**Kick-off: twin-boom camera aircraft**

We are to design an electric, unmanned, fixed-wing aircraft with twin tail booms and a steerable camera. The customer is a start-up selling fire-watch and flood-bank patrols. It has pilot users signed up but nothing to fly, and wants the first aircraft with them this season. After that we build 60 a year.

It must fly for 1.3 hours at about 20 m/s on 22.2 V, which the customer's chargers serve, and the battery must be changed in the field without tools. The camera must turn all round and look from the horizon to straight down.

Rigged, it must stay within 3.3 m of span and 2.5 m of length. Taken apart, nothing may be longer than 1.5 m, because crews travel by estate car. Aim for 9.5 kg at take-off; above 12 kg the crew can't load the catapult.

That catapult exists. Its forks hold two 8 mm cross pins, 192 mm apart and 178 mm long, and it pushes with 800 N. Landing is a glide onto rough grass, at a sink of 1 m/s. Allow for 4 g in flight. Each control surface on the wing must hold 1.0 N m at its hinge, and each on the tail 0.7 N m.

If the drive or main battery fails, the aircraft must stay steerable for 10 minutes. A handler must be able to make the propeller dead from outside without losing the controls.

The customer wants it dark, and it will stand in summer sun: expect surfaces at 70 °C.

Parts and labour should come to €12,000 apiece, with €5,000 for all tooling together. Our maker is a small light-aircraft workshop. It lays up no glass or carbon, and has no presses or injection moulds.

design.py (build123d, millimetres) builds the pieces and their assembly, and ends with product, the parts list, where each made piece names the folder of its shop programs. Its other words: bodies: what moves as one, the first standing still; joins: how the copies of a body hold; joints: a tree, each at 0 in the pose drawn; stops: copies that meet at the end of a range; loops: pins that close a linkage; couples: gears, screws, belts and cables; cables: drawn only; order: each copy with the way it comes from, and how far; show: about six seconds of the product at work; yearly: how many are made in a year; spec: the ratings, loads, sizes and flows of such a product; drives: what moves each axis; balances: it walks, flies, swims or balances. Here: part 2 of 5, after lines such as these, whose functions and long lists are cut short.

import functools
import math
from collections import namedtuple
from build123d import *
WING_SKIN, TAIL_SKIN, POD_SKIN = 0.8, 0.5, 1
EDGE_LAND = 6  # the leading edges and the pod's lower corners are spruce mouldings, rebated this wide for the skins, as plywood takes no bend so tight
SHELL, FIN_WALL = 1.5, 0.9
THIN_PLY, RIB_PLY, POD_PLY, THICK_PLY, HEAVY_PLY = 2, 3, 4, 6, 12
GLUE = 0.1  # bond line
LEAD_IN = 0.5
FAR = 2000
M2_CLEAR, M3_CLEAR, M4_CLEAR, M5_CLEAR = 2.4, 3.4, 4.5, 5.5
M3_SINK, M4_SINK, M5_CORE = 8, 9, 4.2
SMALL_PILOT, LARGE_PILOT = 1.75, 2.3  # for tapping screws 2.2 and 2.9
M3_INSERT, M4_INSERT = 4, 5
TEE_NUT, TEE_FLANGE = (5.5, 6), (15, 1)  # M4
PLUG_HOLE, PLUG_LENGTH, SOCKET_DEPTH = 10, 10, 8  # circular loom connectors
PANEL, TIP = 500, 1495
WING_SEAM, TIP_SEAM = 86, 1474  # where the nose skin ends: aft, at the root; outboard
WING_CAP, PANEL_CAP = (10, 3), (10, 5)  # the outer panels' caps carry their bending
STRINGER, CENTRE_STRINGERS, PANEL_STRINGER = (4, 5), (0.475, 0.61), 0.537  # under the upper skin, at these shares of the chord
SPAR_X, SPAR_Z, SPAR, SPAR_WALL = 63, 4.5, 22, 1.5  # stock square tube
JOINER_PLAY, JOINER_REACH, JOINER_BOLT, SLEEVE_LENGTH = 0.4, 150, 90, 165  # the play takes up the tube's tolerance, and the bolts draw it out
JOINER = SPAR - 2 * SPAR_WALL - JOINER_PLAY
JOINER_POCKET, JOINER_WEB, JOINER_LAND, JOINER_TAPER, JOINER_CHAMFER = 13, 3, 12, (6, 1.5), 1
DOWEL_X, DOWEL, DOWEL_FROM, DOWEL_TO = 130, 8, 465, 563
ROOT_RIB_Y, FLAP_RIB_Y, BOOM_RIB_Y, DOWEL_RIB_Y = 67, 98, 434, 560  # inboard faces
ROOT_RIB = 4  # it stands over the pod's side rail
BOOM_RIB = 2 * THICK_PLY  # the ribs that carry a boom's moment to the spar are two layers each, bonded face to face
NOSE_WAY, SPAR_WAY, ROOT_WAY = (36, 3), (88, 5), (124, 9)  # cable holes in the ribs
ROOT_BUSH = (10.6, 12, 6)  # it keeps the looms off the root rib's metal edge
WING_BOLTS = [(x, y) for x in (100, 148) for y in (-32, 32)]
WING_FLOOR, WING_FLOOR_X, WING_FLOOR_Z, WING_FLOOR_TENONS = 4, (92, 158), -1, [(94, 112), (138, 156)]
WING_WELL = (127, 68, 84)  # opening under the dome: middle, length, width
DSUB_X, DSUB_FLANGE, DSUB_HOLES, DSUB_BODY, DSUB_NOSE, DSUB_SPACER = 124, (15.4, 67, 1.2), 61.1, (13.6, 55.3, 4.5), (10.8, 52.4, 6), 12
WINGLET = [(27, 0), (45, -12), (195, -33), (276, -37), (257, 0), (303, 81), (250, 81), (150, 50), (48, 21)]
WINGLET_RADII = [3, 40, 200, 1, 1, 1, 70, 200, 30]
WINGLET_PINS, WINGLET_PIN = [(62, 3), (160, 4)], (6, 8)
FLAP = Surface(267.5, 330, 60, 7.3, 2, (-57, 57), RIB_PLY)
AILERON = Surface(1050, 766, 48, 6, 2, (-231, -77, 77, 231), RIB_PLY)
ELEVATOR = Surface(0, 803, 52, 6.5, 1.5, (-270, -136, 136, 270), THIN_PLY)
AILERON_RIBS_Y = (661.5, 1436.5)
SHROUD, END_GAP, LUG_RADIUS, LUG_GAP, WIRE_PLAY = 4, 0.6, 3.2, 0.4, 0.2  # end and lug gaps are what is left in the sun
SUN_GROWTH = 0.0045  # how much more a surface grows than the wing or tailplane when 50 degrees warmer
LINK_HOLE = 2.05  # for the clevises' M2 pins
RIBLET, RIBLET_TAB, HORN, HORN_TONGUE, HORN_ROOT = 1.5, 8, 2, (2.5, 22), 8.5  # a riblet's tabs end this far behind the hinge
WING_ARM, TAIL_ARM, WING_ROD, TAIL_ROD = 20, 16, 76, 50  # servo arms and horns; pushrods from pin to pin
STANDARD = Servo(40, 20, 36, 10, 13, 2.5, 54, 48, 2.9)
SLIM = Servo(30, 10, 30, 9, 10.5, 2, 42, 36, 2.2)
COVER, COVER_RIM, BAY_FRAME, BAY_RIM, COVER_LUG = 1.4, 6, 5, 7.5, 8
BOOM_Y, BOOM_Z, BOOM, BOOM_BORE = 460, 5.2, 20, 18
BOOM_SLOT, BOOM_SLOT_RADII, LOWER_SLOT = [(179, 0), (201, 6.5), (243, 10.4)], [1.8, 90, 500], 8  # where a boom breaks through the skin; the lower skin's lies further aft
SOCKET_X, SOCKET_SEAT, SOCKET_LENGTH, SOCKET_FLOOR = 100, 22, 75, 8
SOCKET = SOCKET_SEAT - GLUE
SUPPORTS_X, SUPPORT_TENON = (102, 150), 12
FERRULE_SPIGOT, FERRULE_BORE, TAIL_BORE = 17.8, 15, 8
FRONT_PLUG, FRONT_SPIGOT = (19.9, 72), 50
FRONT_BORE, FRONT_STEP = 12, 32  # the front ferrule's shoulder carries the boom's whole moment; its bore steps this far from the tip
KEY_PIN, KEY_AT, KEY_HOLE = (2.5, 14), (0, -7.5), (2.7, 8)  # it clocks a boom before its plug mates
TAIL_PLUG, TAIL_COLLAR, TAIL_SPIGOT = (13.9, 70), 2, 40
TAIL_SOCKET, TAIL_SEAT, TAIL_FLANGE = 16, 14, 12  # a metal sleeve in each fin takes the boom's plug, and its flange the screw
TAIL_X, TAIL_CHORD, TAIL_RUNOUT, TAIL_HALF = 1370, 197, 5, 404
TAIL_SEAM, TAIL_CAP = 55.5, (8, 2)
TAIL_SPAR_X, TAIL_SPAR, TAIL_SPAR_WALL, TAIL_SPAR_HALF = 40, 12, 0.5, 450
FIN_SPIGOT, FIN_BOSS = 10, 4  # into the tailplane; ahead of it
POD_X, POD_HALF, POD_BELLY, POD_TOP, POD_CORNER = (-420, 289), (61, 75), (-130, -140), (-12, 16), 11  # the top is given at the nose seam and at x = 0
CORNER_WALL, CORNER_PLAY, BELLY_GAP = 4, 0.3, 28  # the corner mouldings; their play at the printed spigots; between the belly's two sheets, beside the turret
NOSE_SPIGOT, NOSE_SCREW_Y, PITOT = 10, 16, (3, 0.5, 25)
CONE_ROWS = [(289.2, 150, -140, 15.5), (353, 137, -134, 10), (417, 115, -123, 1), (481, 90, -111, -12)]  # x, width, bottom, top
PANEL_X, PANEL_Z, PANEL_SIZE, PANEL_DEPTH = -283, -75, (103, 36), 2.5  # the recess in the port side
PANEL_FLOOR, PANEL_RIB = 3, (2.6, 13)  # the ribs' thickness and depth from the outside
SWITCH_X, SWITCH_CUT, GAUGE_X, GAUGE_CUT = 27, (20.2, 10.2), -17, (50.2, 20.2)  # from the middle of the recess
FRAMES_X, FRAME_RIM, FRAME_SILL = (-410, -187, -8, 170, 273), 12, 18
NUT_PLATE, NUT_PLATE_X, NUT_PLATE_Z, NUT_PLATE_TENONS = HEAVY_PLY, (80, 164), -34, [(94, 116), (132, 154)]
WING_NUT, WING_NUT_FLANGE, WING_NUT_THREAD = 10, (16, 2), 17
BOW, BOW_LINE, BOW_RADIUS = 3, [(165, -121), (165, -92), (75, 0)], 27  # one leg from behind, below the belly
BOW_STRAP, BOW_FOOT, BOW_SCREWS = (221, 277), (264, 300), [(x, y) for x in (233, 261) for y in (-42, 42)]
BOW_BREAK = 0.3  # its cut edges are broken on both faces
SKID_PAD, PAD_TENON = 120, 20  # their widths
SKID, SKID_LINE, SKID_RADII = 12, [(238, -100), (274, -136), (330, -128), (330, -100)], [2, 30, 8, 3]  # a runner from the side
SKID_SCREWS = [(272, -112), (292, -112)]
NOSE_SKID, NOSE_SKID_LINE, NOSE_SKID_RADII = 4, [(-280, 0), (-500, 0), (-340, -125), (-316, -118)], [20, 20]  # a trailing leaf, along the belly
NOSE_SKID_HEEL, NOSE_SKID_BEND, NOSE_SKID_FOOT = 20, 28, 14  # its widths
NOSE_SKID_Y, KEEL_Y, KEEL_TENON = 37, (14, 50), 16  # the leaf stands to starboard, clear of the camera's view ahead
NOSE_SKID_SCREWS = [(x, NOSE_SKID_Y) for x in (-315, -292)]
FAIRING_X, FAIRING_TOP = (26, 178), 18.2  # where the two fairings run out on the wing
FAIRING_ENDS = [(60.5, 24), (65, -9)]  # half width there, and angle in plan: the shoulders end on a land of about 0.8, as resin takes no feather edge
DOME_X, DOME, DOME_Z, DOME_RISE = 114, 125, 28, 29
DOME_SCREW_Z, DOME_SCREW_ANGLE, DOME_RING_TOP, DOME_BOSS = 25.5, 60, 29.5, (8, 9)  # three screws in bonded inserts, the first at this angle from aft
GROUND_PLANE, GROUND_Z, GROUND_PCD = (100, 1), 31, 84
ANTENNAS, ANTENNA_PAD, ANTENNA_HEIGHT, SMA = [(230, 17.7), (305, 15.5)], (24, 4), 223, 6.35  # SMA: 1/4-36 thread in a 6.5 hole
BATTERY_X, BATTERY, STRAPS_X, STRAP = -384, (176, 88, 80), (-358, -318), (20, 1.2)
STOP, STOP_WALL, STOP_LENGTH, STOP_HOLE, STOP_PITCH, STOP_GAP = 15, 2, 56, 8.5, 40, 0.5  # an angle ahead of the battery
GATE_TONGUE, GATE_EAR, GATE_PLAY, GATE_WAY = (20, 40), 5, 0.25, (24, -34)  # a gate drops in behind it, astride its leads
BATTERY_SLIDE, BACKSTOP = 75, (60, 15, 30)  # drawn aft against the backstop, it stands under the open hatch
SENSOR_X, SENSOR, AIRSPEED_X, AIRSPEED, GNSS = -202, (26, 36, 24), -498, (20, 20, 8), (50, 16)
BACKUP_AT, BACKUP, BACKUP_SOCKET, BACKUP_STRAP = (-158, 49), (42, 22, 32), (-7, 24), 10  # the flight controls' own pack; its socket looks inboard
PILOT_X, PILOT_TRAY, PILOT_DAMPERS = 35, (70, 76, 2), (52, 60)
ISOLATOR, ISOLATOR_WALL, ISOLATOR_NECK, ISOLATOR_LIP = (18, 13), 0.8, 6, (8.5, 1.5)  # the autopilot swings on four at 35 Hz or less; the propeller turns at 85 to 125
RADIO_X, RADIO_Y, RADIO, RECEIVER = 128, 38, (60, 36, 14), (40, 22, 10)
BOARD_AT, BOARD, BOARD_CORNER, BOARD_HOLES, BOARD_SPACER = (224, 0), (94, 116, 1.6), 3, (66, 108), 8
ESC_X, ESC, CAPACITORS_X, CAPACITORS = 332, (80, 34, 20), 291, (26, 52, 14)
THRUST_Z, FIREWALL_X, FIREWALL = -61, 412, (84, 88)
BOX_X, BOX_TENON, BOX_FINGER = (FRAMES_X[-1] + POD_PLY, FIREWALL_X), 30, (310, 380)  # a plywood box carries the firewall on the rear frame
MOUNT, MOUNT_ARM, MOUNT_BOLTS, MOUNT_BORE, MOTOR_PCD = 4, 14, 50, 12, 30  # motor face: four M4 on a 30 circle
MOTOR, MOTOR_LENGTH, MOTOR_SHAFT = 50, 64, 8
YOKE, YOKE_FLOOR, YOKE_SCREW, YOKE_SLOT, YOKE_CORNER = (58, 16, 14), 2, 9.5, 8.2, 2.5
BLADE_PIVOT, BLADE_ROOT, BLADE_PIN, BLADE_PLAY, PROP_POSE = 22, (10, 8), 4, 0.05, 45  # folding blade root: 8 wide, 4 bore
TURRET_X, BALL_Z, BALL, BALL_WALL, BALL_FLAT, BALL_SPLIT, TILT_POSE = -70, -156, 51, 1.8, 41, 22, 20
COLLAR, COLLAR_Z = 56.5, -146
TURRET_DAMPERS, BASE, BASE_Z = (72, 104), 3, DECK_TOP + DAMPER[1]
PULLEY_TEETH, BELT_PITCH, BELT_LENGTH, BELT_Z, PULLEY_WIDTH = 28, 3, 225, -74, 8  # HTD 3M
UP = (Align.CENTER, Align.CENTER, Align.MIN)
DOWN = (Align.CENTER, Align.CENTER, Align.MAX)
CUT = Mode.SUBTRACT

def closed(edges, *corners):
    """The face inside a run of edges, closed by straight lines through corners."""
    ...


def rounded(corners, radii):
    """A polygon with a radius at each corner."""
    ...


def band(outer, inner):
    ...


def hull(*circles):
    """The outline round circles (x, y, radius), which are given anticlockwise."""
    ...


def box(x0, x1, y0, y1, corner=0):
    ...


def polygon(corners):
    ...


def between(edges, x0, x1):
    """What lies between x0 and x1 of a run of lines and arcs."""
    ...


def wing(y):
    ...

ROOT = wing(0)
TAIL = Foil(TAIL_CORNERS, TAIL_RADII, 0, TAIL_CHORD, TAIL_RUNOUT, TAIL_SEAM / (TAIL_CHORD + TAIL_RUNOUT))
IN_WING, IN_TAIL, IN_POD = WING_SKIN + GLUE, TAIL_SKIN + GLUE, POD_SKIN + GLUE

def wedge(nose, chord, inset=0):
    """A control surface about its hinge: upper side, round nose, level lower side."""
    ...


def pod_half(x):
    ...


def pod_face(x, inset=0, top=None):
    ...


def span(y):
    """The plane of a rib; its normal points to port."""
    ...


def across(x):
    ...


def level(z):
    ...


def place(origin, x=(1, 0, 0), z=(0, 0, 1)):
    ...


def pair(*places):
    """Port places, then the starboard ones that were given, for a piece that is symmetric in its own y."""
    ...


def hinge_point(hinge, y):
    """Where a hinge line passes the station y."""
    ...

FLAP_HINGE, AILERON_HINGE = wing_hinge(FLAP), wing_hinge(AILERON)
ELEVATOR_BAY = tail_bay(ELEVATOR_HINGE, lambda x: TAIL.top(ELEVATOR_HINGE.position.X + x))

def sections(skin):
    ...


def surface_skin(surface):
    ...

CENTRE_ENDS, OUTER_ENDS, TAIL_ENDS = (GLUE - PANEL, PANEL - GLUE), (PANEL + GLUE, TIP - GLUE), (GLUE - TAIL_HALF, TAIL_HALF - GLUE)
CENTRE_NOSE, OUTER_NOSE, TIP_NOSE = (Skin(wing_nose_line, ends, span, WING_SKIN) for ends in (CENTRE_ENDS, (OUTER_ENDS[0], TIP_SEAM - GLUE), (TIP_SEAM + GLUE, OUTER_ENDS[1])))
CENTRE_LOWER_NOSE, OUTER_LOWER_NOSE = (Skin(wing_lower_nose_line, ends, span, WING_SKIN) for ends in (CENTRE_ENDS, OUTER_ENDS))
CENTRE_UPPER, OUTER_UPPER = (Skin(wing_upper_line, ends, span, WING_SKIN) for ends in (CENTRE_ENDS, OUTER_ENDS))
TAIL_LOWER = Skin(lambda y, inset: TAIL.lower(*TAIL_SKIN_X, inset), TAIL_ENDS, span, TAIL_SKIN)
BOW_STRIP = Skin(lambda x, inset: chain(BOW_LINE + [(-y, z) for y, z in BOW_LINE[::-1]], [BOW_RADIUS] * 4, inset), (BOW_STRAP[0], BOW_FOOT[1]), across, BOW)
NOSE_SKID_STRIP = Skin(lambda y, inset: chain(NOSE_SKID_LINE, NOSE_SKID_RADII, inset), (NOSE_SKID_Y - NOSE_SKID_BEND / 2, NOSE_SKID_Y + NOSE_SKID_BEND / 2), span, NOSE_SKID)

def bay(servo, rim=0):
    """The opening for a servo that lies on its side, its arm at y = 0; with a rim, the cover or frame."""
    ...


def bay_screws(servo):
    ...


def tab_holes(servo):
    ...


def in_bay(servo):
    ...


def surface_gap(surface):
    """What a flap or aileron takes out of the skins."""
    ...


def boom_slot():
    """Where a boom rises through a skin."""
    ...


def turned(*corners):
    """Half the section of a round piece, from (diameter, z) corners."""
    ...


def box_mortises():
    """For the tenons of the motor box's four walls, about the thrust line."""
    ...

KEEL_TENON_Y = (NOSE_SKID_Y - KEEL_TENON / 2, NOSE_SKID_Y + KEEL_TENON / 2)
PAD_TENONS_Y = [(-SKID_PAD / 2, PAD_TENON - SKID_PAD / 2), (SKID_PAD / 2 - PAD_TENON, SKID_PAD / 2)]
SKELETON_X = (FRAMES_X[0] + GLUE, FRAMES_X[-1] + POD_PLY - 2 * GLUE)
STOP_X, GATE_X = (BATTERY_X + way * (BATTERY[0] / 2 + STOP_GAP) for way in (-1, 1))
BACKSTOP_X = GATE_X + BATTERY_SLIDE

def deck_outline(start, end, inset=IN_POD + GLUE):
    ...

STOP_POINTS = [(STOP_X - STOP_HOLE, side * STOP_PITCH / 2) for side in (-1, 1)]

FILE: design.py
def make_battery_tray():
    front = BATTERY_X - BATTERY[0] / 2
    with BuildPart() as tray:
        with BuildSketch():
            add(deck_outline(FRAMES_X[0] + POD_PLY + GLUE, FRAMES_X[1] - GLUE))
            add(box(front, FRAMES_X[0] + 20, -BATTERY[1] / 2, BATTERY[1] / 2, 8))
            add(box(STOP_X - STOP - 1, front + 10, -STOP_LENGTH / 2 - 4, STOP_LENGTH / 2 + 4, 4))
            add(box(AIRSPEED_X - 11, front + 10, -15, 15, 4))
            with Locations(*STOP_POINTS):
                Circle(M3_INSERT / 2, mode=CUT)
            with Locations(*((x, side * (BATTERY[1] / 2 + 2)) for x in STRAPS_X for side in (-1, 1))):
                Rectangle(STRAP[0] + 2, 4, mode=CUT)
            with Locations((-435, 0), (-352, 0)):
                RectangleRounded(40, 60, 10, mode=CUT)
            with Locations((-256, 0)):
                RectangleRounded(40, 70, 12, mode=CUT)
            with Locations((GATE_X + POD_PLY / 2, 0)), GridLocations(0, sum(GATE_TONGUE), 1, 2):
                Rectangle(POD_PLY + 2 * GATE_PLAY, GATE_TONGUE[1] - GATE_TONGUE[0] + 2 * GATE_PLAY, mode=CUT)
            with Locations((BACKSTOP_X + POD_PLY / 2, 0)):
                Rectangle(POD_PLY + 2 * GLUE, BACKSTOP[2] + 2 * GLUE, mode=CUT)
        extrude(amount=POD_PLY)
    return tray.part


PAN_SERVO_X = TURRET_X - (BELT_LENGTH - PULLEY_TEETH * BELT_PITCH) / 2


def grid(x, y, size):
    return [(x + i * size[0] / 2, y + j * size[1] / 2) for i in (-1, 1) for j in (-1, 1)]


TURRET_FEET, PILOT_FEET, BOARD_FEET = grid(TURRET_X, 0, TURRET_DAMPERS), grid(PILOT_X, 0, PILOT_DAMPERS), grid(*BOARD_AT, BOARD_HOLES)


def make_turret_deck():
    with BuildPart() as deck:
        with BuildSketch():
            add(deck_outline(FRAMES_X[1] + POD_PLY + GLUE, FRAMES_X[2] - GLUE))
            with Locations((TURRET_X, 0)):
                Circle(COLLAR + GLUE, mode=CUT)
            add(box(PAN_SERVO_X - 28, TURRET_X - 35, -40, 24, 6), mode=CUT)
            with Locations(*TURRET_FEET):
                Circle(M3_INSERT / 2, mode=CUT)
            with Locations(BACKUP_AT), GridLocations(BACKUP[0] + 4, 0, 2, 1):
                Rectangle(4, BACKUP_STRAP + 2, mode=CUT)
        extrude(amount=POD_PLY)
    return deck.part


def make_avionics_floor():
    post = pod_half(FRAMES_X[3]) - IN_POD - FRAME_RIM - 2 * GLUE
    with BuildPart() as floor:
        with BuildSketch():
            add(deck_outline(FRAMES_X[2] + POD_PLY + GLUE, FRAMES_X[4] - GLUE))
            add([box(FRAMES_X[3] - GLUE, FRAMES_X[3] + POD_PLY + GLUE, a, b) for a, b in ((post, FAR), (-FAR, -post))], mode=CUT)
            with Locations(*BOARD_FEET):
                Circle(M3_INSERT / 2, mode=CUT)
            with Locations(*PILOT_FEET):
                Circle(ISOLATOR_LIP[0] / 2 + 1, mode=CUT)
            with Locations((PILOT_X, 0)):
                RectangleRounded(32, 72, 10, mode=CUT)
            with Locations(BOARD_AT):
                RectangleRounded(72, 88, 10, mode=CUT)
            with Locations((RADIO_X, RADIO_Y), (RADIO_X, -RADIO_Y)):
                SlotOverall(36, 16, mode=CUT)
        extrude(amount=POD_PLY)
    return floor.part


DSUB_FEET = [(DSUB_X, side * DSUB_HOLES / 2) for side in (-1, 1)]


def make_nut_plate():
    with BuildPart() as plate:
        with BuildSketch():
            add(deck_outline(*NUT_PLATE_X, IN_POD + POD_PLY + GLUE))
            add([deck_outline(a, b, IN_POD + GLUE) for a, b in NUT_PLATE_TENONS])
            with Locations(*WING_BOLTS):
                Circle(WING_NUT / 2 + GLUE, mode=CUT)
            with Locations(*DSUB_FEET):
                Circle(M3_INSERT / 2, mode=CUT)
            with Locations((DSUB_X, 0)):
                RectangleRounded(14, 49, 3, mode=CUT)
        extrude(amount=NUT_PLATE)
    return plate.part


WING_NUT_LENGTH = WING_FLOOR_Z - NUT_PLATE_Z + WING_NUT_FLANGE[1]
WING_NUT_OUTSIDE = [(WING_NUT - 2 * LEAD_IN, WING_NUT_LENGTH), (WING_NUT, WING_NUT_LENGTH - LEAD_IN), (WING_NUT, WING_NUT_FLANGE[1]), WING_NUT_FLANGE, (WING_NUT_FLANGE[0], 0)]


def make_wing_socket():
    with BuildPart() as nut:
        revolve(turned(*WING_NUT_OUTSIDE, (M5_CORE, 0), (M5_CORE, WING_NUT_LENGTH)), Axis.Z)
        with Locations((0, 0, WING_NUT_LENGTH)):
            Hole(5 / 2, WING_NUT_THREAD)
    return nut.part


def make_service_panel():
    """The recess in the port side; z points into the pod."""
    with BuildPart() as panel:
        with BuildSketch():
            RectangleRounded(PANEL_SIZE[0] - 2 * GLUE, PANEL_SIZE[1] - 2 * GLUE, 3)
        extrude(amount=PANEL_DEPTH + PANEL_FLOOR)
        with BuildSketch(level(IN_POD)):
            RectangleRounded(PANEL_SIZE[0] + 10, PANEL_SIZE[1] + 10, 6)
        extrude(amount=SHELL)
        with BuildSketch(level(IN_POD)), GridLocations(0, PANEL_SIZE[1], 1, 2):
            SlotOverall(PANEL_SIZE[0], PANEL_RIB[0])
        extrude(amount=PANEL_RIB[1] - IN_POD)
        with BuildSketch():
            RectangleRounded(PANEL_SIZE[0] - 2 * SHELL, PANEL_SIZE[1] - 2 * SHELL, 2)
        extrude(amount=PANEL_DEPTH, mode=CUT)
        with BuildSketch():
            with Locations((SWITCH_X, 0)):
                Rectangle(*SWITCH_CUT)
            with Locations((GAUGE_X, 0)):
                Rectangle(*GAUGE_CUT)
        extrude(amount=10, mode=CUT)
    return panel.part


def make_skid_bow():
    """A strap crosses the belly; on each side it runs on as a tapered leg, which ends in an upright foot."""
    outer, inner = (BOW_STRIP.line(0, inset) for inset in (0, BOW))
    with BuildPart() as bow:
        for (x0, x1), run in ((BOW_FOOT, slice(0, 2)), (BOW_STRAP, slice(3, 6)), (BOW_FOOT, slice(7, 9))):
            extrude(across(x0) * band(outer[run], inner[run]), x1 - x0, dir=(1, 0, 0))
        sides = (bow.edges() - bow.edges().filter_by(Axis.X)).filter_by(lambda edge: edge.length > 2 * BOW)
        chamfer(sides + bow.edges().group_by(Axis.Z)[0].filter_by(Axis.X), BOW_BREAK)
        for leg in (across(0) * outer[k] for k in (2, 6)):
            loft(bow.faces().filter_by(Axis(leg @ 0, leg % 0)), ruled=True)
        with Locations(*BOW_SCREWS, *(span(side * BOW_LINE[0][0]) * Pos(x, z) for side in (-1, 1) for x, z in SKID_SCREWS)):
            Cylinder(M4_CLEAR / 2, 3 * BOW, mode=CUT)
    return bow.part


def make_skid():
    """A runner that is changed when it is worn. Its heel keeps the aircraft from tipping back when the battery is out."""
    with BuildPart() as skid:
        with BuildSketch():
            add(rounded(SKID_LINE, SKID_RADII))
            with Locations(*SKID_SCREWS):
                Circle(M4_CLEAR / 2, mode=CUT)
        extrude(amount=SKID)
    return skid.part


def make_nose_skid():
    """It is widest round the bend, and tapers to its heel and its foot. It is bent soft, then hardened to a spring temper."""
    outer, inner = (NOSE_SKID_STRIP.line(0, inset) for inset in (0, NOSE_SKID))
    with BuildPart() as skid:
        for width, run in ((NOSE_SKID_BEND, slice(1, 2)), (NOSE_SKID_FOOT, slice(3, 5))):
            extrude(span(NOSE_SKID_Y) * band(outer[run], inner[run]), width / 2, both=True)
        for k, (first, last) in ((0, (NOSE_SKID_HEEL, NOSE_SKID_BEND)), (2, (NOSE_SKID_BEND, NOSE_SKID_FOOT))):
            arm = span(NOSE_SKID_Y) * outer[k]
            with BuildSketch(Plane(arm @ 0, x_dir=arm % 0, z_dir=(arm % 0).cross(Vector(0, 1, 0)))):
                add(polygon([(0, -first / 2), (arm.length, -last / 2), (arm.length, last / 2), (0, first / 2)]))
            extrude(amount=NOSE_SKID)
        with Locations(*NOSE_SKID_SCREWS):
            Cylinder(M4_CLEAR / 2, 3 * NOSE_SKID, mode=CUT)
    return skid.part


LIP_INSET, LIP_REBATE = POD_CORNER + EDGE_LAND + GLUE, CORNER_WALL + GLUE - IN_POD


def lip_rebates():
    """In plan: where the keel and the skid pad lap over the corner mouldings."""
    return deck_outline(*POD_X, 0) - deck_outline(*POD_X, LIP_INSET)


def make_skid_pad(rebated=True):
    """It lies on the belly and on both corner mouldings, over the bow and behind the air inlets, and is tenoned into the last two frames."""
    with BuildPart() as pad:
        with BuildSketch():
            add(box(BOW_STRAP[0], FRAMES_X[-1] - 3 * GLUE, -SKID_PAD / 2, SKID_PAD / 2))
            add([box(FRAMES_X[3] + GLUE, SKELETON_X[1] - 2 * GLUE, *ends) for ends in PAD_TENONS_Y])
            with Locations(*BOW_SCREWS):
                Circle(TEE_NUT[0] / 2 + GLUE / 2, mode=CUT)
        extrude(amount=HEAVY_PLY)
        if rebated:
            extrude(lip_rebates(), LIP_REBATE, dir=(0, 0, 1), mode=CUT)
    return pad.part


def make_keel(rebated=True):
    """It lies on the belly and on the starboard corner moulding, over the nose skid, and is tenoned into the first two frames."""
    with BuildPart() as keel:
        with BuildSketch():
            add(box(FRAMES_X[0] + POD_PLY + GLUE, FRAMES_X[1] - 3 * GLUE, *KEEL_Y))
            add(box(FRAMES_X[0] + GLUE, FRAMES_X[1] + POD_PLY, *KEEL_TENON_Y))
            with Locations(*NOSE_SKID_SCREWS):
                Circle(TEE_NUT[0] / 2 + GLUE / 2, mode=CUT)
        extrude(amount=HEAVY_PLY)
        if rebated:
            extrude(lip_rebates(), LIP_REBATE, dir=(0, 0, 1), mode=CUT)
    return keel.part


def make_pitot_tube():
    with BuildPart() as tube:
        Cylinder(PITOT[0] / 2, PITOT[2], align=UP)
        Hole(PITOT[0] / 2 - PITOT[1])
    return tube.part


def make_autopilot_tray():
    """One is bonded to the floor; the other stands over it on four damping balls and carries the autopilot."""
    with BuildPart() as tray:
        with BuildSketch():
            RectangleRounded(*PILOT_TRAY[:2], 7)
            Circle(10, mode=CUT)
            with GridLocations(*PILOT_DAMPERS, 2, 2):
                Circle(ISOLATOR_NECK / 2, mode=CUT)
            with GridLocations(0, PILOT_TRAY[1], 1, 2):
                SlotOverall(36, 24, mode=CUT)
        extrude(amount=PILOT_TRAY[2])
    return tray.part


def make_power_board():
    with BuildPart() as board:
        with BuildSketch():
            RectangleRounded(*BOARD[:2], BOARD_CORNER)
            with GridLocations(*BOARD_HOLES, 2, 2):
                Circle(3.2 / 2, mode=CUT)
        extrude(amount=BOARD[2])
    return board.part


# ================================================================ propulsion
MOUNT_HOLES, MOTOR_HOLES = grid(0, 0, (MOUNT_BOLTS, MOUNT_BOLTS)), grid(0, 0, (MOTOR_PCD / math.sqrt(2),) * 2)


def make_box_side():
    """The starboard one carries the speed controller, whose air leaves by the window."""
    half = FIREWALL[1] / 2
    with BuildPart() as side:
        with BuildSketch():
            add([box(BOX_X[0] + GLUE, BOX_X[1] - GLUE, -half, half), box(FRAMES_X[-1], BOX_X[1] + THICK_PLY, -BOX_TENON / 2, BOX_TENON / 2)])
            with Locations((sum(BOX_FINGER) / 2, 0)), GridLocations(0, 2 * half, 1, 2):
                Rectangle(BOX_FINGER[1] - BOX_FINGER[0] + 2 * GLUE, 2 * (RIB_PLY + GLUE), mode=CUT)
            with Locations((ESC_X, 0)), GridLocations(0, ESC[1] + 4, 1, 2):
                Rectangle(STRAP[0] + 2, 4, mode=CUT)
            with Locations((BOX_X[1] - 25, 0)):
                RectangleRounded(22, 48, 10, mode=CUT)
        extrude(amount=RIB_PLY)
    return side.part


def make_box_lid():
    """The motor box's top and bottom."""
    half = FIREWALL[0] / 2
    with BuildPart() as lid:
        with BuildSketch():
            add([box(BOX_X[0] + GLUE, BOX_X[1] - GLUE, RIB_PLY + GLUE - half, half - RIB_PLY - GLUE), box(FRAMES_X[-1], BOX_X[1] + THICK_PLY, -BOX_TENON / 2, BOX_TENON / 2), box(*BOX_FINGER, -half, half)])
            with Locations((sum(BOX_X) / 2, 0)), GridLocations(56, 0, 2, 1):
                Circle(20, mode=CUT)
        extrude(amount=RIB_PLY)
    return lid.part


def make_firewall():
    with BuildPart() as wall:
        with BuildSketch():
            Rectangle(*FIREWALL)
            add(box_mortises(), mode=CUT)
            Circle(8, mode=CUT)
            with PolarLocations(27, 4):
                SlotOverall(26, 10, rotation=90, mode=CUT)
            with Locations(*MOUNT_HOLES):
                Circle(M4_INSERT / 2, mode=CUT)
        extrude(amount=THICK_PLY)
    return wall.part


def mount_outline():
    reach, half = MOUNT_BOLTS / math.sqrt(2) + MOUNT_ARM / 2, MOUNT_ARM / 2
    corners = [Vector(x, y).rotate(Axis.Z, 45 + 90 * k) for k in range(4) for x, y in ((reach, -half), (reach, half), (half, half))]
    return rounded([(c.X, c.Y) for c in corners], [6, 6, 12] * 4)


def make_motor_mount():
    with BuildPart() as mount:
        extrude(mount_outline(), MOUNT)
        Hole(MOUNT_BORE / 2)
        with Locations(*MOUNT_HOLES):
            Hole(M4_CLEAR / 2)
        with Locations(*((x, y, MOUNT) for x, y in MOTOR_HOLES)):
            CounterSinkHole(M4_CLEAR / 2, M4_SINK / 2, counter_sink_angle=90)
    return mount.part


YOKE_PIVOT_Z, YOKE_STOP = YOKE_FLOOR + BLADE_ROOT[0] / 2 + BLADE_PLAY, BLADE_PIVOT - BLADE_ROOT[0] / 2 - BLADE_PLAY


def make_propeller_yoke():
    """The slots' floors stop the blades when they are out, the slots' ends when they are folded."""
    with BuildPart() as yoke:
        with BuildSketch():
            RectangleRounded(*YOKE[:2], YOKE_CORNER)
        extrude(amount=YOKE[2])
        with BuildSketch(level(YOKE_FLOOR)):
            add(box(YOKE_STOP, YOKE[0], -YOKE_SLOT / 2, YOKE_SLOT / 2, YOKE_CORNER))
            mirror(about=Plane.YZ)
        extrude(amount=YOKE[2], mode=CUT)
        Hole(MOTOR_SHAFT / 2)
        with GridLocations(2 * YOKE_SCREW, 0, 2, 1):
            Hole(M3_CLEAR / 2)
        with Locations(Plane.XZ), Locations((BLADE_PIVOT, YOKE_PIVOT_Z), (-BLADE_PIVOT, YOKE_PIVOT_Z)):
            Hole(BLADE_PIN / 2)
    return yoke.part


# ================================================================ centre wing
CENTRE_EDGE, OUTER_EDGE, TAIL_EDGE = (ROOT, IN_WING, 2 * (PANEL - GLUE)), (wing(TIP), IN_WING, TIP - PANEL), (TAIL, IN_TAIL, 2 * (TAIL_HALF - GLUE))


def make_leading_edge(foil, inset, length):
    with BuildPart() as edge:
        extrude(foil.leading_edge(inset), length)
    return edge.part


def make_centre_lower_nose():
    with BuildPart() as skin:
        loft(sections(CENTRE_LOWER_NOSE), ruled=True)
        with BuildSketch():
            with Locations((SPAR_X, PANEL - JOINER_BOLT), (SPAR_X, JOINER_BOLT - PANEL)):
                Circle(4.5)
        extrude(amount=-20, mode=CUT)
    return skin.part


def make_centre_upper_skin():
    with BuildPart() as skin:
        loft(sections(CENTRE_UPPER), ruled=True)
        for hinge in pair(FLAP_HINGE):
            extrude(hinge * surface_gap(FLAP), 30, both=True, mode=CUT)
        with BuildSketch():
            with Locations((0, BOOM_Y), (0, -BOOM_Y)):
                add(boom_slot())
            with Locations((WING_WELL[0], 0)):
                RectangleRounded(*WING_WELL[1:], 16)
            with Locations((ANTENNAS[0][0], 0)):
                Circle(6)
        extrude(amount=30, both=True, mode=CUT)
    return skin.part


CENTRE_UNDERSIDE = Pos(0, -FLAP.middle, 0) * FLAP_HINGE * Pos(0, 0, -FLAP.nose)
OUTER_UNDERSIDE = AILERON_HINGE * Pos(0, 0, -AILERON.nose)


def under(underside, x, y):
    """Where the point (x, y) of the plan lies on a flat lower skin."""
    at = Plane(underside).to_local_coords(Vector(x, y, wing(y).bottom(x)))
    return at.X, at.Y


def lower_outline(underside, ends):
    (a, b), (inner, outer) = ends, map(wing, ends)
    return polygon([under(underside, x, y) for x, y in ((inner.seam + GLUE, a), (inner.end, a), (outer.end, b), (outer.seam + GLUE, b))])

def make_centre_lower_skin():
    with BuildPart() as skin:
        with BuildSketch():
            add(lower_outline(CENTRE_UNDERSIDE, CENTRE_ENDS))
            with BuildSketch(mode=CUT):
                add(Pos(0, FLAP.middle) * surface_gap(FLAP))
                add(Pos(-WING_ROD, FLAP.middle) * bay(STANDARD, COVER_RIM + 0.3))
                add(Pos(under(CENTRE_UNDERSIDE, FLAP_AXIS[0], BOOM_Y)) * Pos(LOWER_SLOT - FLAP_AXIS[0], 0) * boom_slot())
                mirror(about=Plane.XZ)
            with Locations(*(under(CENTRE_UNDERSIDE, x, y) for x, y in WING_BOLTS)):
                Circle(WING_NUT / 2 + 0.5, mode=CUT)
            with Locations(under(CENTRE_UNDERSIDE, DSUB_X, 0)):
                RectangleRounded(DSUB_FLANGE[0] + 4, DSUB_FLANGE[1] + 4, 3, mode=CUT)
        extrude(amount=WING_SKIN)
    return skin.part


def hinge_spar_x(surface):
    """The front face of the spar ahead of a control surface, from its hinge."""
    return -surface.nose - 1.2 - surface.lug


def rib_outline(foil, inset, cap, surface=None, hinge=None):
    """A rib with notches for the spar caps; one ahead of a control surface ends in a hinge lug."""
    with BuildSketch() as rib:
        add(foil.rib(hinge[0] + hinge_spar_x(surface) - GLUE if surface else foil.end - 14, inset))
        if surface:
            add(hull((hinge[0] - 20, hinge[1], LUG_RADIUS), (*hinge, LUG_RADIUS)))
            with Locations(hinge):
                Circle((surface.wire + WIRE_PLAY) / 2, mode=CUT)
        add(foil.cap_notches(cap, inset), mode=CUT)
    return rib.sketch


FLAP_AXIS = (FLAP_HINGE.position.X, FLAP_HINGE.position.Z)


def centre_rib_outline(hinged=False, nose_hole=14):
    with BuildSketch() as rib:
        add(rib_outline(ROOT, IN_WING, WING_CAP, FLAP if hinged else None, FLAP_AXIS))
        with Locations((SPAR_X, SPAR_Z)):
            Rectangle(SPAR + 2 * GLUE, SPAR + 2 * GLUE, mode=CUT)
        with Locations(NOSE_WAY):
            Circle(nose_hole / 2, mode=CUT)
    return rib.sketch


def make_root_rib():
    """It hangs the pod on the spar: the wing floor pulls it down in front, and the side rail's saddle bears on it aft."""
    with BuildPart() as rib:
        with BuildSketch():
            add(centre_rib_outline())
            add([box(a - GLUE, b + GLUE, WING_FLOOR_Z - GLUE, WING_FLOOR_Z + WING_FLOOR + GLUE) for a, b in WING_FLOOR_TENONS], mode=CUT)
            with Locations(ROOT_WAY):
                Circle((ROOT_BUSH[1] + GLUE) / 2, mode=CUT)
            add(ROOT.window(182, 204, 5.5), mode=CUT)
        extrude(amount=ROOT_RIB)
    return rib.part


def make_centre_rib(hinged):
    with BuildPart() as rib:
        with BuildSketch():
            add(centre_rib_outline(hinged))
            with Locations(SPAR_WAY):
                Circle(4.5, mode=CUT)
            add([ROOT.window(108, 124, 6), ROOT.window(156, 165, 6), ROOT.window(193, 201, 5.5)], mode=CUT)
            add([ROOT.cap_notches(STRINGER, IN_WING, share)[0] for share in CENTRE_STRINGERS], mode=CUT)
            if not hinged:
                with Locations(FLAP_AXIS):
                    Circle((FLAP.wire + WIRE_PLAY) / 2, mode=CUT)
        extrude(amount=RIB_PLY)
    return rib.part


def make_boom_rib(outer):
    """One layer of the ribs on either side of a boom's socket; the outer one closes the centre wing."""
    with BuildPart() as rib:
        with BuildSketch():
            add(centre_rib_outline(nose_hole=PLUG_HOLE))
            with Locations(*((x + POD_PLY / 2, BOOM_Z) for x in SUPPORTS_X)):
                Rectangle(POD_PLY + 3 * GLUE, SUPPORT_TENON + 2 * GLUE, mode=CUT)
            with Locations(FLAP_AXIS):
                Circle(3, mode=CUT)
            with Locations((DOWEL_X, BOOM_Z) if outer else SPAR_WAY):
                Circle(DOWEL / 2 + GLUE, mode=CUT)
            add(ROOT.window(175, 200, 6), mode=CUT)
        extrude(amount=THICK_PLY)
    return rib.part


def make_socket_support():
    bottom, top = ROOT.bottom(SUPPORTS_X[1] + POD_PLY, IN_WING), ROOT.top(SUPPORTS_X[1] + POD_PLY, IN_WING)
    with BuildPart() as plate:
        with BuildSketch():
            add(box(BOOM_RIB_Y + BOOM_RIB - BOOM_Y, PANEL - BOOM_RIB - BOOM_Y, bottom - BOOM_Z, top - BOOM_Z))
            add(box(BOOM_RIB_Y - BOOM_Y, PANEL - BOOM_Y - GLUE, -SUPPORT_TENON / 2, SUPPORT_TENON / 2))
            Circle(SOCKET_SEAT / 2, mode=CUT)
        extrude(amount=POD_PLY)
    return plate.part


SOCKET_INSIDE = [(BOOM + 0.6, SOCKET_LENGTH), (BOOM, SOCKET_LENGTH - 0.6), (BOOM, SOCKET_FLOOR), (PLUG_HOLE, SOCKET_FLOOR)]
DOWEL_HOLE = DOWEL + 2 * GLUE


def make_boom_socket():
    with BuildPart() as socket:
        revolve(turned(*SOCKET_INSIDE, (PLUG_HOLE, 0), (SOCKET, 0), (SOCKET, SOCKET_LENGTH)), Axis.Z)
        with Locations(Plane.YZ * Pos(0, DOWEL_X - SOCKET_X)):
            Hole(DOWEL_HOLE / 2)
        with Locations(KEY_AT):
            Cylinder(KEY_PIN[0] / 2, SOCKET_FLOOR, align=UP, mode=CUT)
    return socket.part


def make_square_tube(size, wall, length, bolts):
    with BuildPart() as tube:
        with BuildSketch():
            Rectangle(size, size)
            Rectangle(size - 2 * wall, size - 2 * wall, mode=CUT)
        extrude(amount=length)
        with Locations(*(Plane.YZ * Pos(0, z) for z in bolts)):
            Hole(M4_CLEAR / 2)
    return tube.part


CENTRE_SPAR_TUBE = (SPAR, SPAR_WALL, 2 * PANEL, (JOINER_BOLT, 2 * PANEL - JOINER_BOLT))
SLEEVE_TUBE = (SPAR, SPAR_WALL, SLEEVE_LENGTH, (JOINER_BOLT,))


def make_centre_spar():
    return make_square_tube(*CENTRE_SPAR_TUBE)


def make_joiner_sleeve():
    return make_square_tube(*SLEEVE_TUBE)


JOINER_SIDE = [(-JOINER_REACH, JOINER / 2 - JOINER_TAPER[1]), (JOINER_TAPER[0] - JOINER_REACH, JOINER / 2), (JOINER_REACH - JOINER_TAPER[0], JOINER / 2), (JOINER_REACH, JOINER / 2 - JOINER_TAPER[1])]
JOINER_OUTLINE = JOINER_SIDE + [(-x, -y) for x, y in JOINER_SIDE]
JOINER_POCKETS = [(JOINER_LAND - JOINER_REACH, -JOINER_BOLT - JOINER_LAND / 2), (JOINER_LAND / 2 - JOINER_BOLT, JOINER_BOLT - JOINER_LAND / 2), (JOINER_BOLT + JOINER_LAND / 2, JOINER_REACH - JOINER_LAND)]


def make_joiner():
    """An I-beam with tapered ends, solid at its two M4 threads. It fits either way round."""
    with BuildPart() as joiner:
        extrude(polygon(JOINER_OUTLINE), JOINER)
        chamfer(joiner.edges().filter_by(Plane.XY), JOINER_CHAMFER)
        with BuildSketch():
            for start, end in JOINER_POCKETS:
                with Locations(((start + end) / 2, 0)):
                    SlotOverall(end - start, JOINER_POCKET)
        pockets = extrude(amount=(JOINER - JOINER_WEB) / 2, mode=CUT)
        mirror(pockets, level(JOINER / 2), mode=CUT)
        with Locations(Plane.XZ), Locations((-JOINER_BOLT, JOINER / 2), (JOINER_BOLT, JOINER / 2)):
            Hole(4 / 2)
    return joiner.part


def make_wing_floor():
    """The connector's rear shell passes through it; the two screws stand in notches at the ends of that opening."""
    with BuildPart() as floor:
        with BuildSketch():
            add(box(*WING_FLOOR_X, -ROOT_RIB_Y, ROOT_RIB_Y))
            add([box(a, b, -ROOT_RIB_Y - ROOT_RIB, ROOT_RIB_Y + ROOT_RIB) for a, b in WING_FLOOR_TENONS])
            with Locations(*WING_BOLTS):
                Circle(M5_CLEAR / 2, mode=CUT)
            with Locations((DSUB_X, 0)):
                RectangleRounded(DSUB_BODY[0] + 2 * LEAD_IN, DSUB_BODY[1] + 2 * LEAD_IN, 2, mode=CUT)
                SlotCenterToCenter(DSUB_HOLES, M3_CLEAR, rotation=90, mode=CUT)
        extrude(amount=WING_FLOOR)
    return floor.part


def make_hinge_spar(surface, ends, heights):
    """The spar ahead of a control surface: x along the hinge, with a mortise for each lug; heights: bottom and top at both ends."""
    with BuildPart() as spar:
        with BuildSketch():
            add(polygon([(ends[0], heights[0][0]), (ends[1], heights[1][0]), (ends[1], heights[1][1]), (ends[0], heights[0][1])]))
            with Locations(*((s, 0) for s in surface.lugs)):
                Rectangle(surface.lug + 0.3, 2 * LUG_RADIUS + 2 * GLUE, mode=CUT)
        extrude(amount=surface.lug)
    return spar.part


def wing_spar_heights(surface, hinge, ends):
    points = [hinge_point(hinge, surface.middle + s) for s in ends]
    x = hinge_spar_x(surface) + surface.lug
    return [(wing(p.Y).bottom(p.X + x, IN_WING) - p.Z, wing(p.Y).top(p.X + x, IN_WING) - p.Z) for p in points]


def make_flap_spar():
    ends = (FLAP_RIB_Y + RIB_PLY + GLUE - FLAP.middle, BOOM_RIB_Y - GLUE - FLAP.middle)
    return make_hinge_spar(FLAP, ends, wing_spar_heights(FLAP, FLAP_HINGE, ends))


@functools.cache
def wing_room():
    """The centre wing with its bond line, which fairings and dome are fitted to."""
    with BuildPart() as room:
        extrude(span(0) * closed(ROOT.upper(-FAR, ROOT.end + GLUE, -GLUE) + ROOT.line(-GLUE)[7:8], (ROOT.nose + 3, -30), (ROOT.end + GLUE, -30)), 100, both=True)
    return room.part


def fairing_sides(x, half, angle):
    """The two upright planes, facing inboard, that clip the corners of a fairing's thin end."""
    return [Plane((x, side * half, 0), z_dir=(-math.sin(math.radians(angle)), -side * math.cos(math.radians(angle)), 0)) for side in (-1, 1)]


def make_front_fairing():
    with BuildPart() as fairing:
        loft([across(x) * pod_face(x) for x in (-1, FAIRING_X[0])], ruled=True)
        for plane in (level(-2), *fairing_sides(FAIRING_X[0], *FAIRING_ENDS[0])):
            split(bisect_by=plane)
        add(wing_room(), mode=CUT)
    return fairing.part


def fairing_section(x, inset=0):
    end = CONE_ROWS[0]
    return across(x) * pod_face(x, inset, FAIRING_TOP + (end[3] - FAIRING_TOP) * (x - FAIRING_X[1]) / (end[0] - FAIRING_X[1]))


def make_rear_fairing():
    with BuildPart() as fairing:
        loft([fairing_section(x) for x in (FAIRING_X[1], POD_X[1] - GLUE)], ruled=True)
        for plane in (level(0), *fairing_sides(FAIRING_X[1], *FAIRING_ENDS[1])):
            split(bisect_by=plane)
        loft([fairing_section(x, SHELL) for x in (FAIRING_X[1] + 22, ROOT.end - 2)], ruled=True, mode=CUT)
        with Locations((ANTENNAS[0][0], 0, ANTENNAS[0][1])):
            Cylinder(ANTENNA_PAD[0] / 2, ANTENNA_PAD[1], align=DOWN)
            Cylinder(3.25, 20, mode=CUT)
        add(wing_room(), mode=CUT)
    return fairing.part


DOME_SCREWS = [Pos(DOME_X, 0, DOME_SCREW_Z) * Rot(0, 0, DOME_SCREW_ANGLE + 120 * k) * Pos(DOME / 2, 0, 0) * Rot(0, 90, 0) for k in range(3)]
GROUND_HOLES = [(GROUND_PCD / 2 * math.cos(k * math.tau / 3), GROUND_PCD / 2 * math.sin(k * math.tau / 3)) for k in range(3)]


def make_dome_ring():
    """The dome comes off at every rigging, so its screws go into brass inserts that are bonded in three bosses."""
    outside = DOME / 2 - SHELL - 2 * GLUE
    with BuildPart() as ring:
        with BuildSketch():
            with Locations((DOME_X, 0)):
                Circle(outside)
                Circle(outside - 2.5, mode=CUT)
                with PolarLocations(outside - DOME_BOSS[0] / 2 - LEAD_IN, 3, DOME_SCREW_ANGLE):
                    RectangleRounded(*DOME_BOSS, 2)
        extrude(amount=DOME_RING_TOP)
        chamfer(ring.edges().group_by(Axis.Z)[-1].sort_by(SortBy.LENGTH)[-1], LEAD_IN)
        add(wing_room(), mode=CUT)
        with Locations(*DOME_SCREWS):
            Cylinder((M3_INSERT + GLUE) / 2, 12, align=DOWN, mode=CUT)
    return ring.part


def dome_half(inset):
    r, rise = DOME / 2 - inset, DOME_RISE - inset
    crown = Edge.make_ellipse(r, rise, level(0).move(Pos(0, DOME_Z)), 0, 90)
    return Plane.XZ.move(Pos(DOME_X, 0, 0)) * closed([crown], (0, -inset), (r, -inset))


def make_dome():
    axis = Axis((DOME_X, 0, 0), (0, 0, 1))
    with BuildPart() as room:
        revolve(dome_half(SHELL), axis)
        with Locations(*((DOME_X + x, y, GROUND_Z + GROUND_PLANE[1]) for x, y in GROUND_HOLES)):
            Cylinder(3.2, DOME_RISE, align=UP, mode=CUT)
    with BuildPart() as dome:
        revolve(dome_half(0), axis)
        add(room.part, mode=CUT)
        add(wing_room(), mode=CUT)
        with Locations(*((DOME_X + x, y, GROUND_Z) for x, y in GROUND_HOLES)):
            Cylinder(SMALL_PILOT / 2, 9, align=UP, mode=CUT)
        with Locations(*DOME_SCREWS):
            Cylinder(M3_CLEAR / 2, 6, mode=CUT)
    return dome.part


def make_ground_plane():
    with BuildPart() as plate:
        with BuildSketch():
            Circle(GROUND_PLANE[0] / 2)
            with Locations(*GROUND_HOLES):
                Circle(M2_CLEAR / 2, mode=CUT)
            with Locations((DSUB_X - DOME_X, 0)):
                Circle(5, mode=CUT)
        extrude(amount=GROUND_PLANE[1])
    return plate.part


# ================================================================ outer wing, drawn to starboard
def make_right_nose_skin():
    return make_skin(OUTER_NOSE)


def make_right_lower_nose():
    with BuildPart() as skin:
        loft(sections(OUTER_LOWER_NOSE), ruled=True)
        with Locations((SPAR_X, PANEL + JOINER_BOLT, 0)):
            Cylinder(4.5, 20, align=DOWN, mode=CUT)
    return skin.part


def make_right_upper_skin():
    with BuildPart() as skin:
        loft(sections(OUTER_UPPER), ruled=True)
        extrude(AILERON_HINGE * surface_gap(AILERON), 30, both=True, mode=CUT)
    return skin.part


def make_left_nose_skin():
    return mirror(make_right_nose_skin(), Plane.XZ)


def make_left_lower_nose():
    return mirror(make_right_lower_nose(), Plane.XZ)


def make_right_tip_nose():
    return make_skin(TIP_NOSE)


def make_left_tip_nose():
    return mirror(make_right_tip_nose(), Plane.XZ)


def make_left_upper_skin():
    return mirror(make_right_upper_skin(), Plane.XZ)


def make_outer_lower_skin():
    with BuildPart() as skin:
        with BuildSketch():
            add(lower_outline(OUTER_UNDERSIDE, OUTER_ENDS))
            add([surface_gap(AILERON), Pos(-WING_ROD, 0) * bay(STANDARD, COVER_RIM + 0.3)], mode=CUT)
        extrude(amount=WING_SKIN)
    return skin.part


LUG_RIBS_Y = [(AILERON_HINGE * Pos(0, s, 0)).position.Y - RIB_PLY / 2 for s in AILERON.lugs]
OUTER_RIBS_Y = [PANEL, DOWEL_RIB_Y, AILERON_RIBS_Y[0], *LUG_RIBS_Y, AILERON_RIBS_Y[1], TIP - RIB_PLY]  # inboard faces
OUTER_RIBS = [THICK_PLY] + [RIB_PLY] * 8
WEB_Z = 4  # ribs and web are halved into each other at this height


def make_outer_rib(number):
    """1 to 3 carry the joiner's sleeve, 1 to 5 the stringer, 4 to 7 the aileron, and 9 the winglet."""
    y, thickness = OUTER_RIBS_Y[number - 1], OUTER_RIBS[number - 1]
    foil, point = wing(y + thickness), hinge_point(AILERON_HINGE, y + thickness / 2)
    hinged, at = 4 <= number <= 7, foil.at
    with BuildPart() as rib:
        with BuildSketch():
            add(rib_outline(foil, IN_WING, PANEL_CAP, AILERON if hinged else None, (point.X, point.Z)))
            if number <= 3:
                with Locations((SPAR_X, SPAR_Z)):
                    Rectangle(SPAR + 2 * GLUE, SPAR + 2 * GLUE, mode=CUT)
                with Locations(NOSE_WAY):
                    Circle(PLUG_HOLE / 2, mode=CUT)
            elif number < 9:
                add(foil.window(at(0.1), at(0.2), 5.5), mode=CUT)
            if number <= 2:
                with Locations((DOWEL_X, BOOM_Z)):
                    Circle(DOWEL_HOLE / 2, mode=CUT)
                add(foil.window(at(0.59), at(0.7), 5.5), mode=CUT)
            elif number < 9:
                add([foil.window(at(0.38), at(0.49), 5.5), foil.window(at(0.58), at(0.67), 5.5)], mode=CUT)
            else:
                with Locations(*WINGLET_PINS):
                    Circle(WINGLET_PIN[0] / 2 + GLUE / 2, mode=CUT)
            if number <= 5:
                add(foil.cap_notches(STRINGER, IN_WING, PANEL_STRINGER)[0], mode=CUT)
            if 1 < number < 9:
                seam = wing(y + thickness / 2).seam
                add(box(seam - RIB_PLY / 2 - GLUE, seam + RIB_PLY / 2 + GLUE, -50, WEB_Z + GLUE / 2), mode=CUT)
            if number in (3, 8, 9):
                with Locations((point.X, point.Z)):
                    Circle((AILERON.wire + WIRE_PLAY) / 2, mode=CUT)
        extrude(amount=thickness)
    return rib.part


def make_tip_riblet():
    """It backs the seam across the nose."""
    foil = wing(TIP_SEAM + RIB_PLY / 2)
    with BuildPart() as riblet:
        with BuildSketch():
            add(foil.rib(foil.seam - RIB_PLY / 2 - GLUE, IN_WING))
            add([*foil.cap_notches(PANEL_CAP, IN_WING), foil.window(foil.at(0.1), foil.at(0.19), 5.5)], mode=CUT)
        extrude(amount=RIB_PLY)
    return riblet.part


WEB_WAY = Vector(wing(TIP).seam - ROOT.seam, TIP - PANEL, 0).normalized()
AT_WEB = place((ROOT.seam, PANEL, 0), WEB_WAY, WEB_WAY.cross(Vector(0, 0, 1))) * Pos(0, 0, -RIB_PLY / 2)
WEB_HOLES = [(s + way * 36) for s in ((a + b) / 2 for a, b in zip(OUTER_RIBS_Y[2:7], OUTER_RIBS_Y[3:8])) for way in (-1, 1)]


def make_spar_web():
    inset, along = IN_WING + PANEL_CAP[1] + 0.12, lambda y: (y - PANEL) / WEB_WAY.Y
    root, tip = PANEL + THICK_PLY + GLUE, TIP - RIB_PLY - GLUE
    with BuildPart() as web:
        with BuildSketch():
            add(polygon([*((along(y), wing(y).bottom(wing(y).seam, inset)) for y in (root, tip)), *((along(y), wing(y).top(wing(y).seam, inset)) for y in (tip, root))]))
            add([box(along(y) - GLUE, along(y + RIB_PLY) + GLUE, WEB_Z - GLUE / 2, 50) for y in OUTER_RIBS_Y[1:8]], mode=CUT)
            with Locations(*((along(y), WEB_Z + 0.5) for y in WEB_HOLES[2:])):
                SlotOverall(44, 8, mode=CUT)
        extrude(amount=RIB_PLY)
    return web.part


def make_aileron_spar():
    ends = [(y - AILERON.middle) / Plane(AILERON_HINGE).y_dir.Y for y in (AILERON_RIBS_Y[0] + RIB_PLY + GLUE, AILERON_RIBS_Y[1] - 2 * GLUE)]
    return make_hinge_spar(AILERON, ends, wing_spar_heights(AILERON, AILERON_HINGE, ends))


def make_pin(diameter, length, lead_in):
    """Dowels, hinge wires and pushrods."""
    with BuildPart() as pin:
        Cylinder(diameter / 2, length, align=UP)
        if lead_in:
            chamfer(pin.edges().filter_by(GeomType.CIRCLE), lead_in)
    return pin.part


def make_winglet():
    with BuildPart() as winglet:
        with BuildSketch():
            add(rounded(WINGLET, WINGLET_RADII))
            with Locations(*WINGLET_PINS):
                Circle(WINGLET_PIN[0] / 2 + GLUE / 2, mode=CUT)
        extrude(amount=RIB_PLY)
    return winglet.part


def make_tip_cap():
    with BuildPart() as cap:
        extrude(wing(TIP).face(wing(TIP).end - 3), THIN_PLY)
    return cap.part


# ================================================================ control surfaces and their drives
def lug_slot(surface, at):
    return surface.lug + 2 * (LUG_GAP + SUN_GROWTH * abs(at))


def riblet_stations(surface):
    """At both ends, beside each lug, and beside the horn, which is the last."""
    return [RIBLET / 2 - surface.length / 2, surface.length / 2 - RIBLET / 2, *(s - math.copysign((lug_slot(surface, s) + RIBLET) / 2, s) for s in surface.lugs), HORN / 2 + RIBLET / 2 + GLUE / 2]


def make_surface(surface):
    """Flap, aileron or elevator: one sheet folded round the hinge, slotted for the lugs, the horn and each riblet.
    Its trailing edge is bonded shut last, on a flat jig, with a wire through the riblets."""
    aft = (Align.MAX, Align.CENTER, Align.CENTER)
    with BuildPart() as skin:
        extrude(sections(surface_skin(surface))[0], surface.length, dir=(0, 1, 0))
        for s in surface.lugs:
            with Locations((2, s, 0)):
                Box(20, lug_slot(surface, s), 30, align=aft, mode=CUT)
        with Locations(*((RIBLET_TAB + GLUE, s, 0) for s in riblet_stations(surface))):
            Box(20, RIBLET + 2 * GLUE, 30, align=aft, mode=CUT)
        extrude(level(1 - surface.nose) * box(HORN_TONGUE[0] - GLUE, HORN_TONGUE[1] + GLUE, -(HORN + GLUE) / 2, (HORN + GLUE) / 2), -2, mode=CUT)
    return skin.part


def make_riblet(surface):
    """It goes in from the front through a slot of its own. Its nose and two tabs fill that slot, which fixes its station and holds it square."""
    with BuildPart() as riblet:
        with BuildSketch():
            add(closed(between(wedge(surface.nose, surface.chord, IN_TAIL), -FAR, surface.chord - 10)))
            add(closed(between(wedge(surface.nose, surface.chord), -FAR, RIBLET_TAB)))
            Circle((surface.wire + WIRE_PLAY) / 2, mode=CUT)
        extrude(amount=RIBLET)
    return riblet.part


def riblet_places(surface):
    return [span(s + RIBLET / 2).location for s in riblet_stations(surface)]


def make_horn(arm):
    with BuildPart() as horn:
        with BuildSketch():
            add(polygon([(HORN_TONGUE[0], 0), (HORN_TONGUE[0], -HORN_ROOT), (-2, 2 - arm), (2, -2 - arm), (HORN_TONGUE[1], -HORN_ROOT), (HORN_TONGUE[1], 0)]))
            with Locations((0, -arm)):
                Circle(3.4)
                Circle(LINK_HOLE / 2, mode=CUT)
        extrude(amount=HORN)
    return horn.part


def make_servo_frame(servo):
    """In the wing, two legs run aft along the skin to the hinge spar; in the tailplane it lies between two ribs."""
    outside = bay(servo, BAY_RIM).bounding_box()
    with BuildPart() as frame:
        with BuildSketch():
            add(bay(servo, BAY_RIM))
            if servo is STANDARD:
                add([box(0, WING_ROD + hinge_spar_x(FLAP) - LEAD_IN, y, y + BAY_RIM) for y in (outside.min.Y, outside.max.Y - BAY_RIM)])
            add(bay(servo), mode=CUT)
        extrude(amount=BAY_FRAME)
        with Locations(*bay_screws(servo)):
            Hole(SMALL_PILOT / 2)
    return frame.part


def make_servo_cover(servo):
    """It carries the servo on two lugs; the arm comes out through the slot."""
    face = -servo.tab_at - servo.tab
    with BuildPart() as cover:
        with BuildSketch():
            add(bay(servo, COVER_RIM))
            SlotOverall(1.5 * servo.width + 2, 3.6, mode=CUT)
            with Locations(*bay_screws(servo)):
                Circle(M2_CLEAR / 2, mode=CUT)
        extrude(amount=-COVER)
        with BuildSketch():
            with Locations((-servo.offset, face - COVER_LUG / 2)):
                Rectangle(servo.span + 1, COVER_LUG)
                Rectangle(servo.length + 0.4, COVER_LUG, mode=CUT)
        extrude(amount=servo.width / 2 + 4.5)
        with Locations(*(in_bay(servo) * Pos(x, y, face) for x, y in tab_holes(servo))):
            Cylinder((LARGE_PILOT if servo.screw > 2.5 else SMALL_PILOT) / 2, COVER_LUG, align=DOWN, mode=CUT)
    return cover.part


def make_left_servo_cover():
    return mirror(make_servo_cover(STANDARD), Plane.XZ)


# ================================================================ booms and tail
FRONT_FERRULE, TAIL_FERRULE = FRONT_PLUG[1] + FRONT_SPIGOT, TAIL_PLUG[1] + TAIL_COLLAR + TAIL_SPIGOT
BOOM_X = (SOCKET_X + SOCKET_FLOOR + FRONT_PLUG[1], TAIL_X - FIN_BOSS - TAIL_FLANGE - TAIL_COLLAR)
TAIL_SHANK, TAIL_LOCK = TAIL_PLUG[1] - TAIL_FLANGE, TAIL_PLUG[1] - TAIL_FLANGE / 2  # from the plug's tip to the socket's flange, and to the screw
PLUG_END_X = TAIL_SHANK - FIN_BOSS  # in the fin


def plug_end(plug):
    return [(plug[0] - 2 * LEAD_IN, 0), (plug[0], LEAD_IN), plug]


def spigot_end(length, shoulder):
    return [(FERRULE_SPIGOT - 2 * LEAD_IN, length), (FERRULE_SPIGOT, length - LEAD_IN), (FERRULE_SPIGOT, shoulder)]


def make_front_ferrule():
    """The dowel's hole goes through both walls, so that either boom fits either side."""
    with BuildPart() as ferrule:
        revolve(turned(*plug_end(FRONT_PLUG), *spigot_end(FRONT_FERRULE, FRONT_PLUG[1])[::-1], (FRONT_BORE, FRONT_FERRULE), (FRONT_BORE, FRONT_STEP), (PLUG_HOLE, FRONT_STEP), (PLUG_HOLE, 0)), Axis.Z)
        with Locations(Plane.YZ * Pos(0, DOWEL_X - SOCKET_X - SOCKET_FLOOR)):
            Hole(DOWEL_HOLE / 2)
        with Locations(KEY_AT):
            Cylinder(KEY_HOLE[0] / 2, KEY_HOLE[1], align=UP, mode=CUT)
    return ferrule.part


def make_tail_ferrule():
    shoulder = TAIL_PLUG[1] + TAIL_COLLAR
    with BuildPart() as ferrule:
        revolve(turned(*plug_end(TAIL_PLUG), (BOOM, TAIL_PLUG[1]), (BOOM, shoulder), *spigot_end(TAIL_FERRULE, shoulder)[::-1], (FERRULE_BORE, TAIL_FERRULE), (FERRULE_BORE, shoulder + 2), (TAIL_BORE, shoulder + 2), (TAIL_BORE, PLUG_LENGTH), (PLUG_HOLE, PLUG_LENGTH), (PLUG_HOLE, 0)), Axis.Z)
        with Locations(Plane.YZ * Pos(0, TAIL_LOCK)):
            Cylinder(3 / 2, BOOM, align=UP, mode=CUT)
    return ferrule.part


TAIL_SOCKET_OUTSIDE = [(TAIL_SOCKET - 0.6, 0), (TAIL_SOCKET, 0.3), (TAIL_SOCKET, TAIL_SHANK), (BOOM, TAIL_SHANK), (BOOM, TAIL_PLUG[1])]
TAIL_SOCKET_MOUTH = [(TAIL_SEAT + 2 * LEAD_IN, TAIL_PLUG[1]), (TAIL_SEAT, TAIL_PLUG[1] - LEAD_IN)]


def make_tail_socket():
    """It is bonded into a fin. The screw draws the boom's plug against its bore, so that no resin is clamped."""
    with BuildPart() as socket:
        revolve(turned(*TAIL_SOCKET_OUTSIDE, *TAIL_SOCKET_MOUTH, (TAIL_SEAT, 0)), Axis.Z)
        with Locations(across(BOOM / 2) * Pos(0, TAIL_LOCK)):
            CounterSinkHole(M3_CLEAR / 2, M3_SINK / 2, BOOM / 2, 90)
    return socket.part


def make_skin(skin):
    with BuildPart() as sheet:
        loft(sections(skin), ruled=True)
    return sheet.part


def make_tail_lower_skin():
    with BuildPart() as skin:
        loft(sections(TAIL_LOWER), ruled=True)
        extrude(ELEVATOR_BAY * bay(SLIM, COVER_RIM + 0.3), 3, both=True, mode=CUT)
    return skin.part


def make_tail_rib():
    with BuildPart() as rib:
        with BuildSketch():
            add(rib_outline(TAIL, IN_TAIL, TAIL_CAP, ELEVATOR, (TAIL_CHORD - ELEVATOR.chord, 0)))
            with Locations((TAIL_SPAR_X, 0)):
                Circle(TAIL_SPAR / 2 + GLUE, mode=CUT)
            add([TAIL.window(70, 88, 4.8), TAIL.window(105, 122, 4.8)], mode=CUT)
        extrude(amount=THIN_PLY)
    return rib.part


SERVO_RIBS_Y = [y + side * (RIB_PLY + GLUE) / 2 for y, side in zip((-bay(SLIM, BAY_RIM).bounding_box().max.Y, -bay(SLIM, BAY_RIM).bounding_box().min.Y), (-1, 1))]


def make_servo_rib():
    """One stands on each side of the elevator servo's frame, from the nose to the elevator's spar."""
    with BuildPart() as rib:
        with BuildSketch():
            add(TAIL.rib(ELEVATOR_SPAR_X - GLUE, IN_TAIL))
            with Locations((TAIL_SPAR_X, 0)):
                Circle(TAIL_SPAR / 2 + GLUE, mode=CUT)
            add([*TAIL.cap_notches(TAIL_CAP, IN_TAIL), TAIL.window(80, 106, 5.5)], mode=CUT)
        extrude(amount=RIB_PLY)
    return rib.part


def make_tail_spar():
    with BuildPart() as spar:
        Cylinder(TAIL_SPAR / 2, 2 * TAIL_SPAR_HALF, align=UP)
        Hole(TAIL_SPAR / 2 - TAIL_SPAR_WALL)
    return spar.part


TAIL_INSIDE = TAIL_HALF - FIN_SPIGOT - GLUE  # half the room between the fins' spigots
ELEVATOR_SPAR_X = TAIL_CHORD - ELEVATOR.chord + hinge_spar_x(ELEVATOR)


def make_elevator_spar():
    half = TAIL.top(ELEVATOR_SPAR_X + THIN_PLY, IN_TAIL)
    return make_hinge_spar(ELEVATOR, (-TAIL_INSIDE, TAIL_INSIDE), [(-half, half)] * 2)


def fin_plane(z):
    return Plane((0, 0, z), (1, 0, 0), (0, 0, -1))
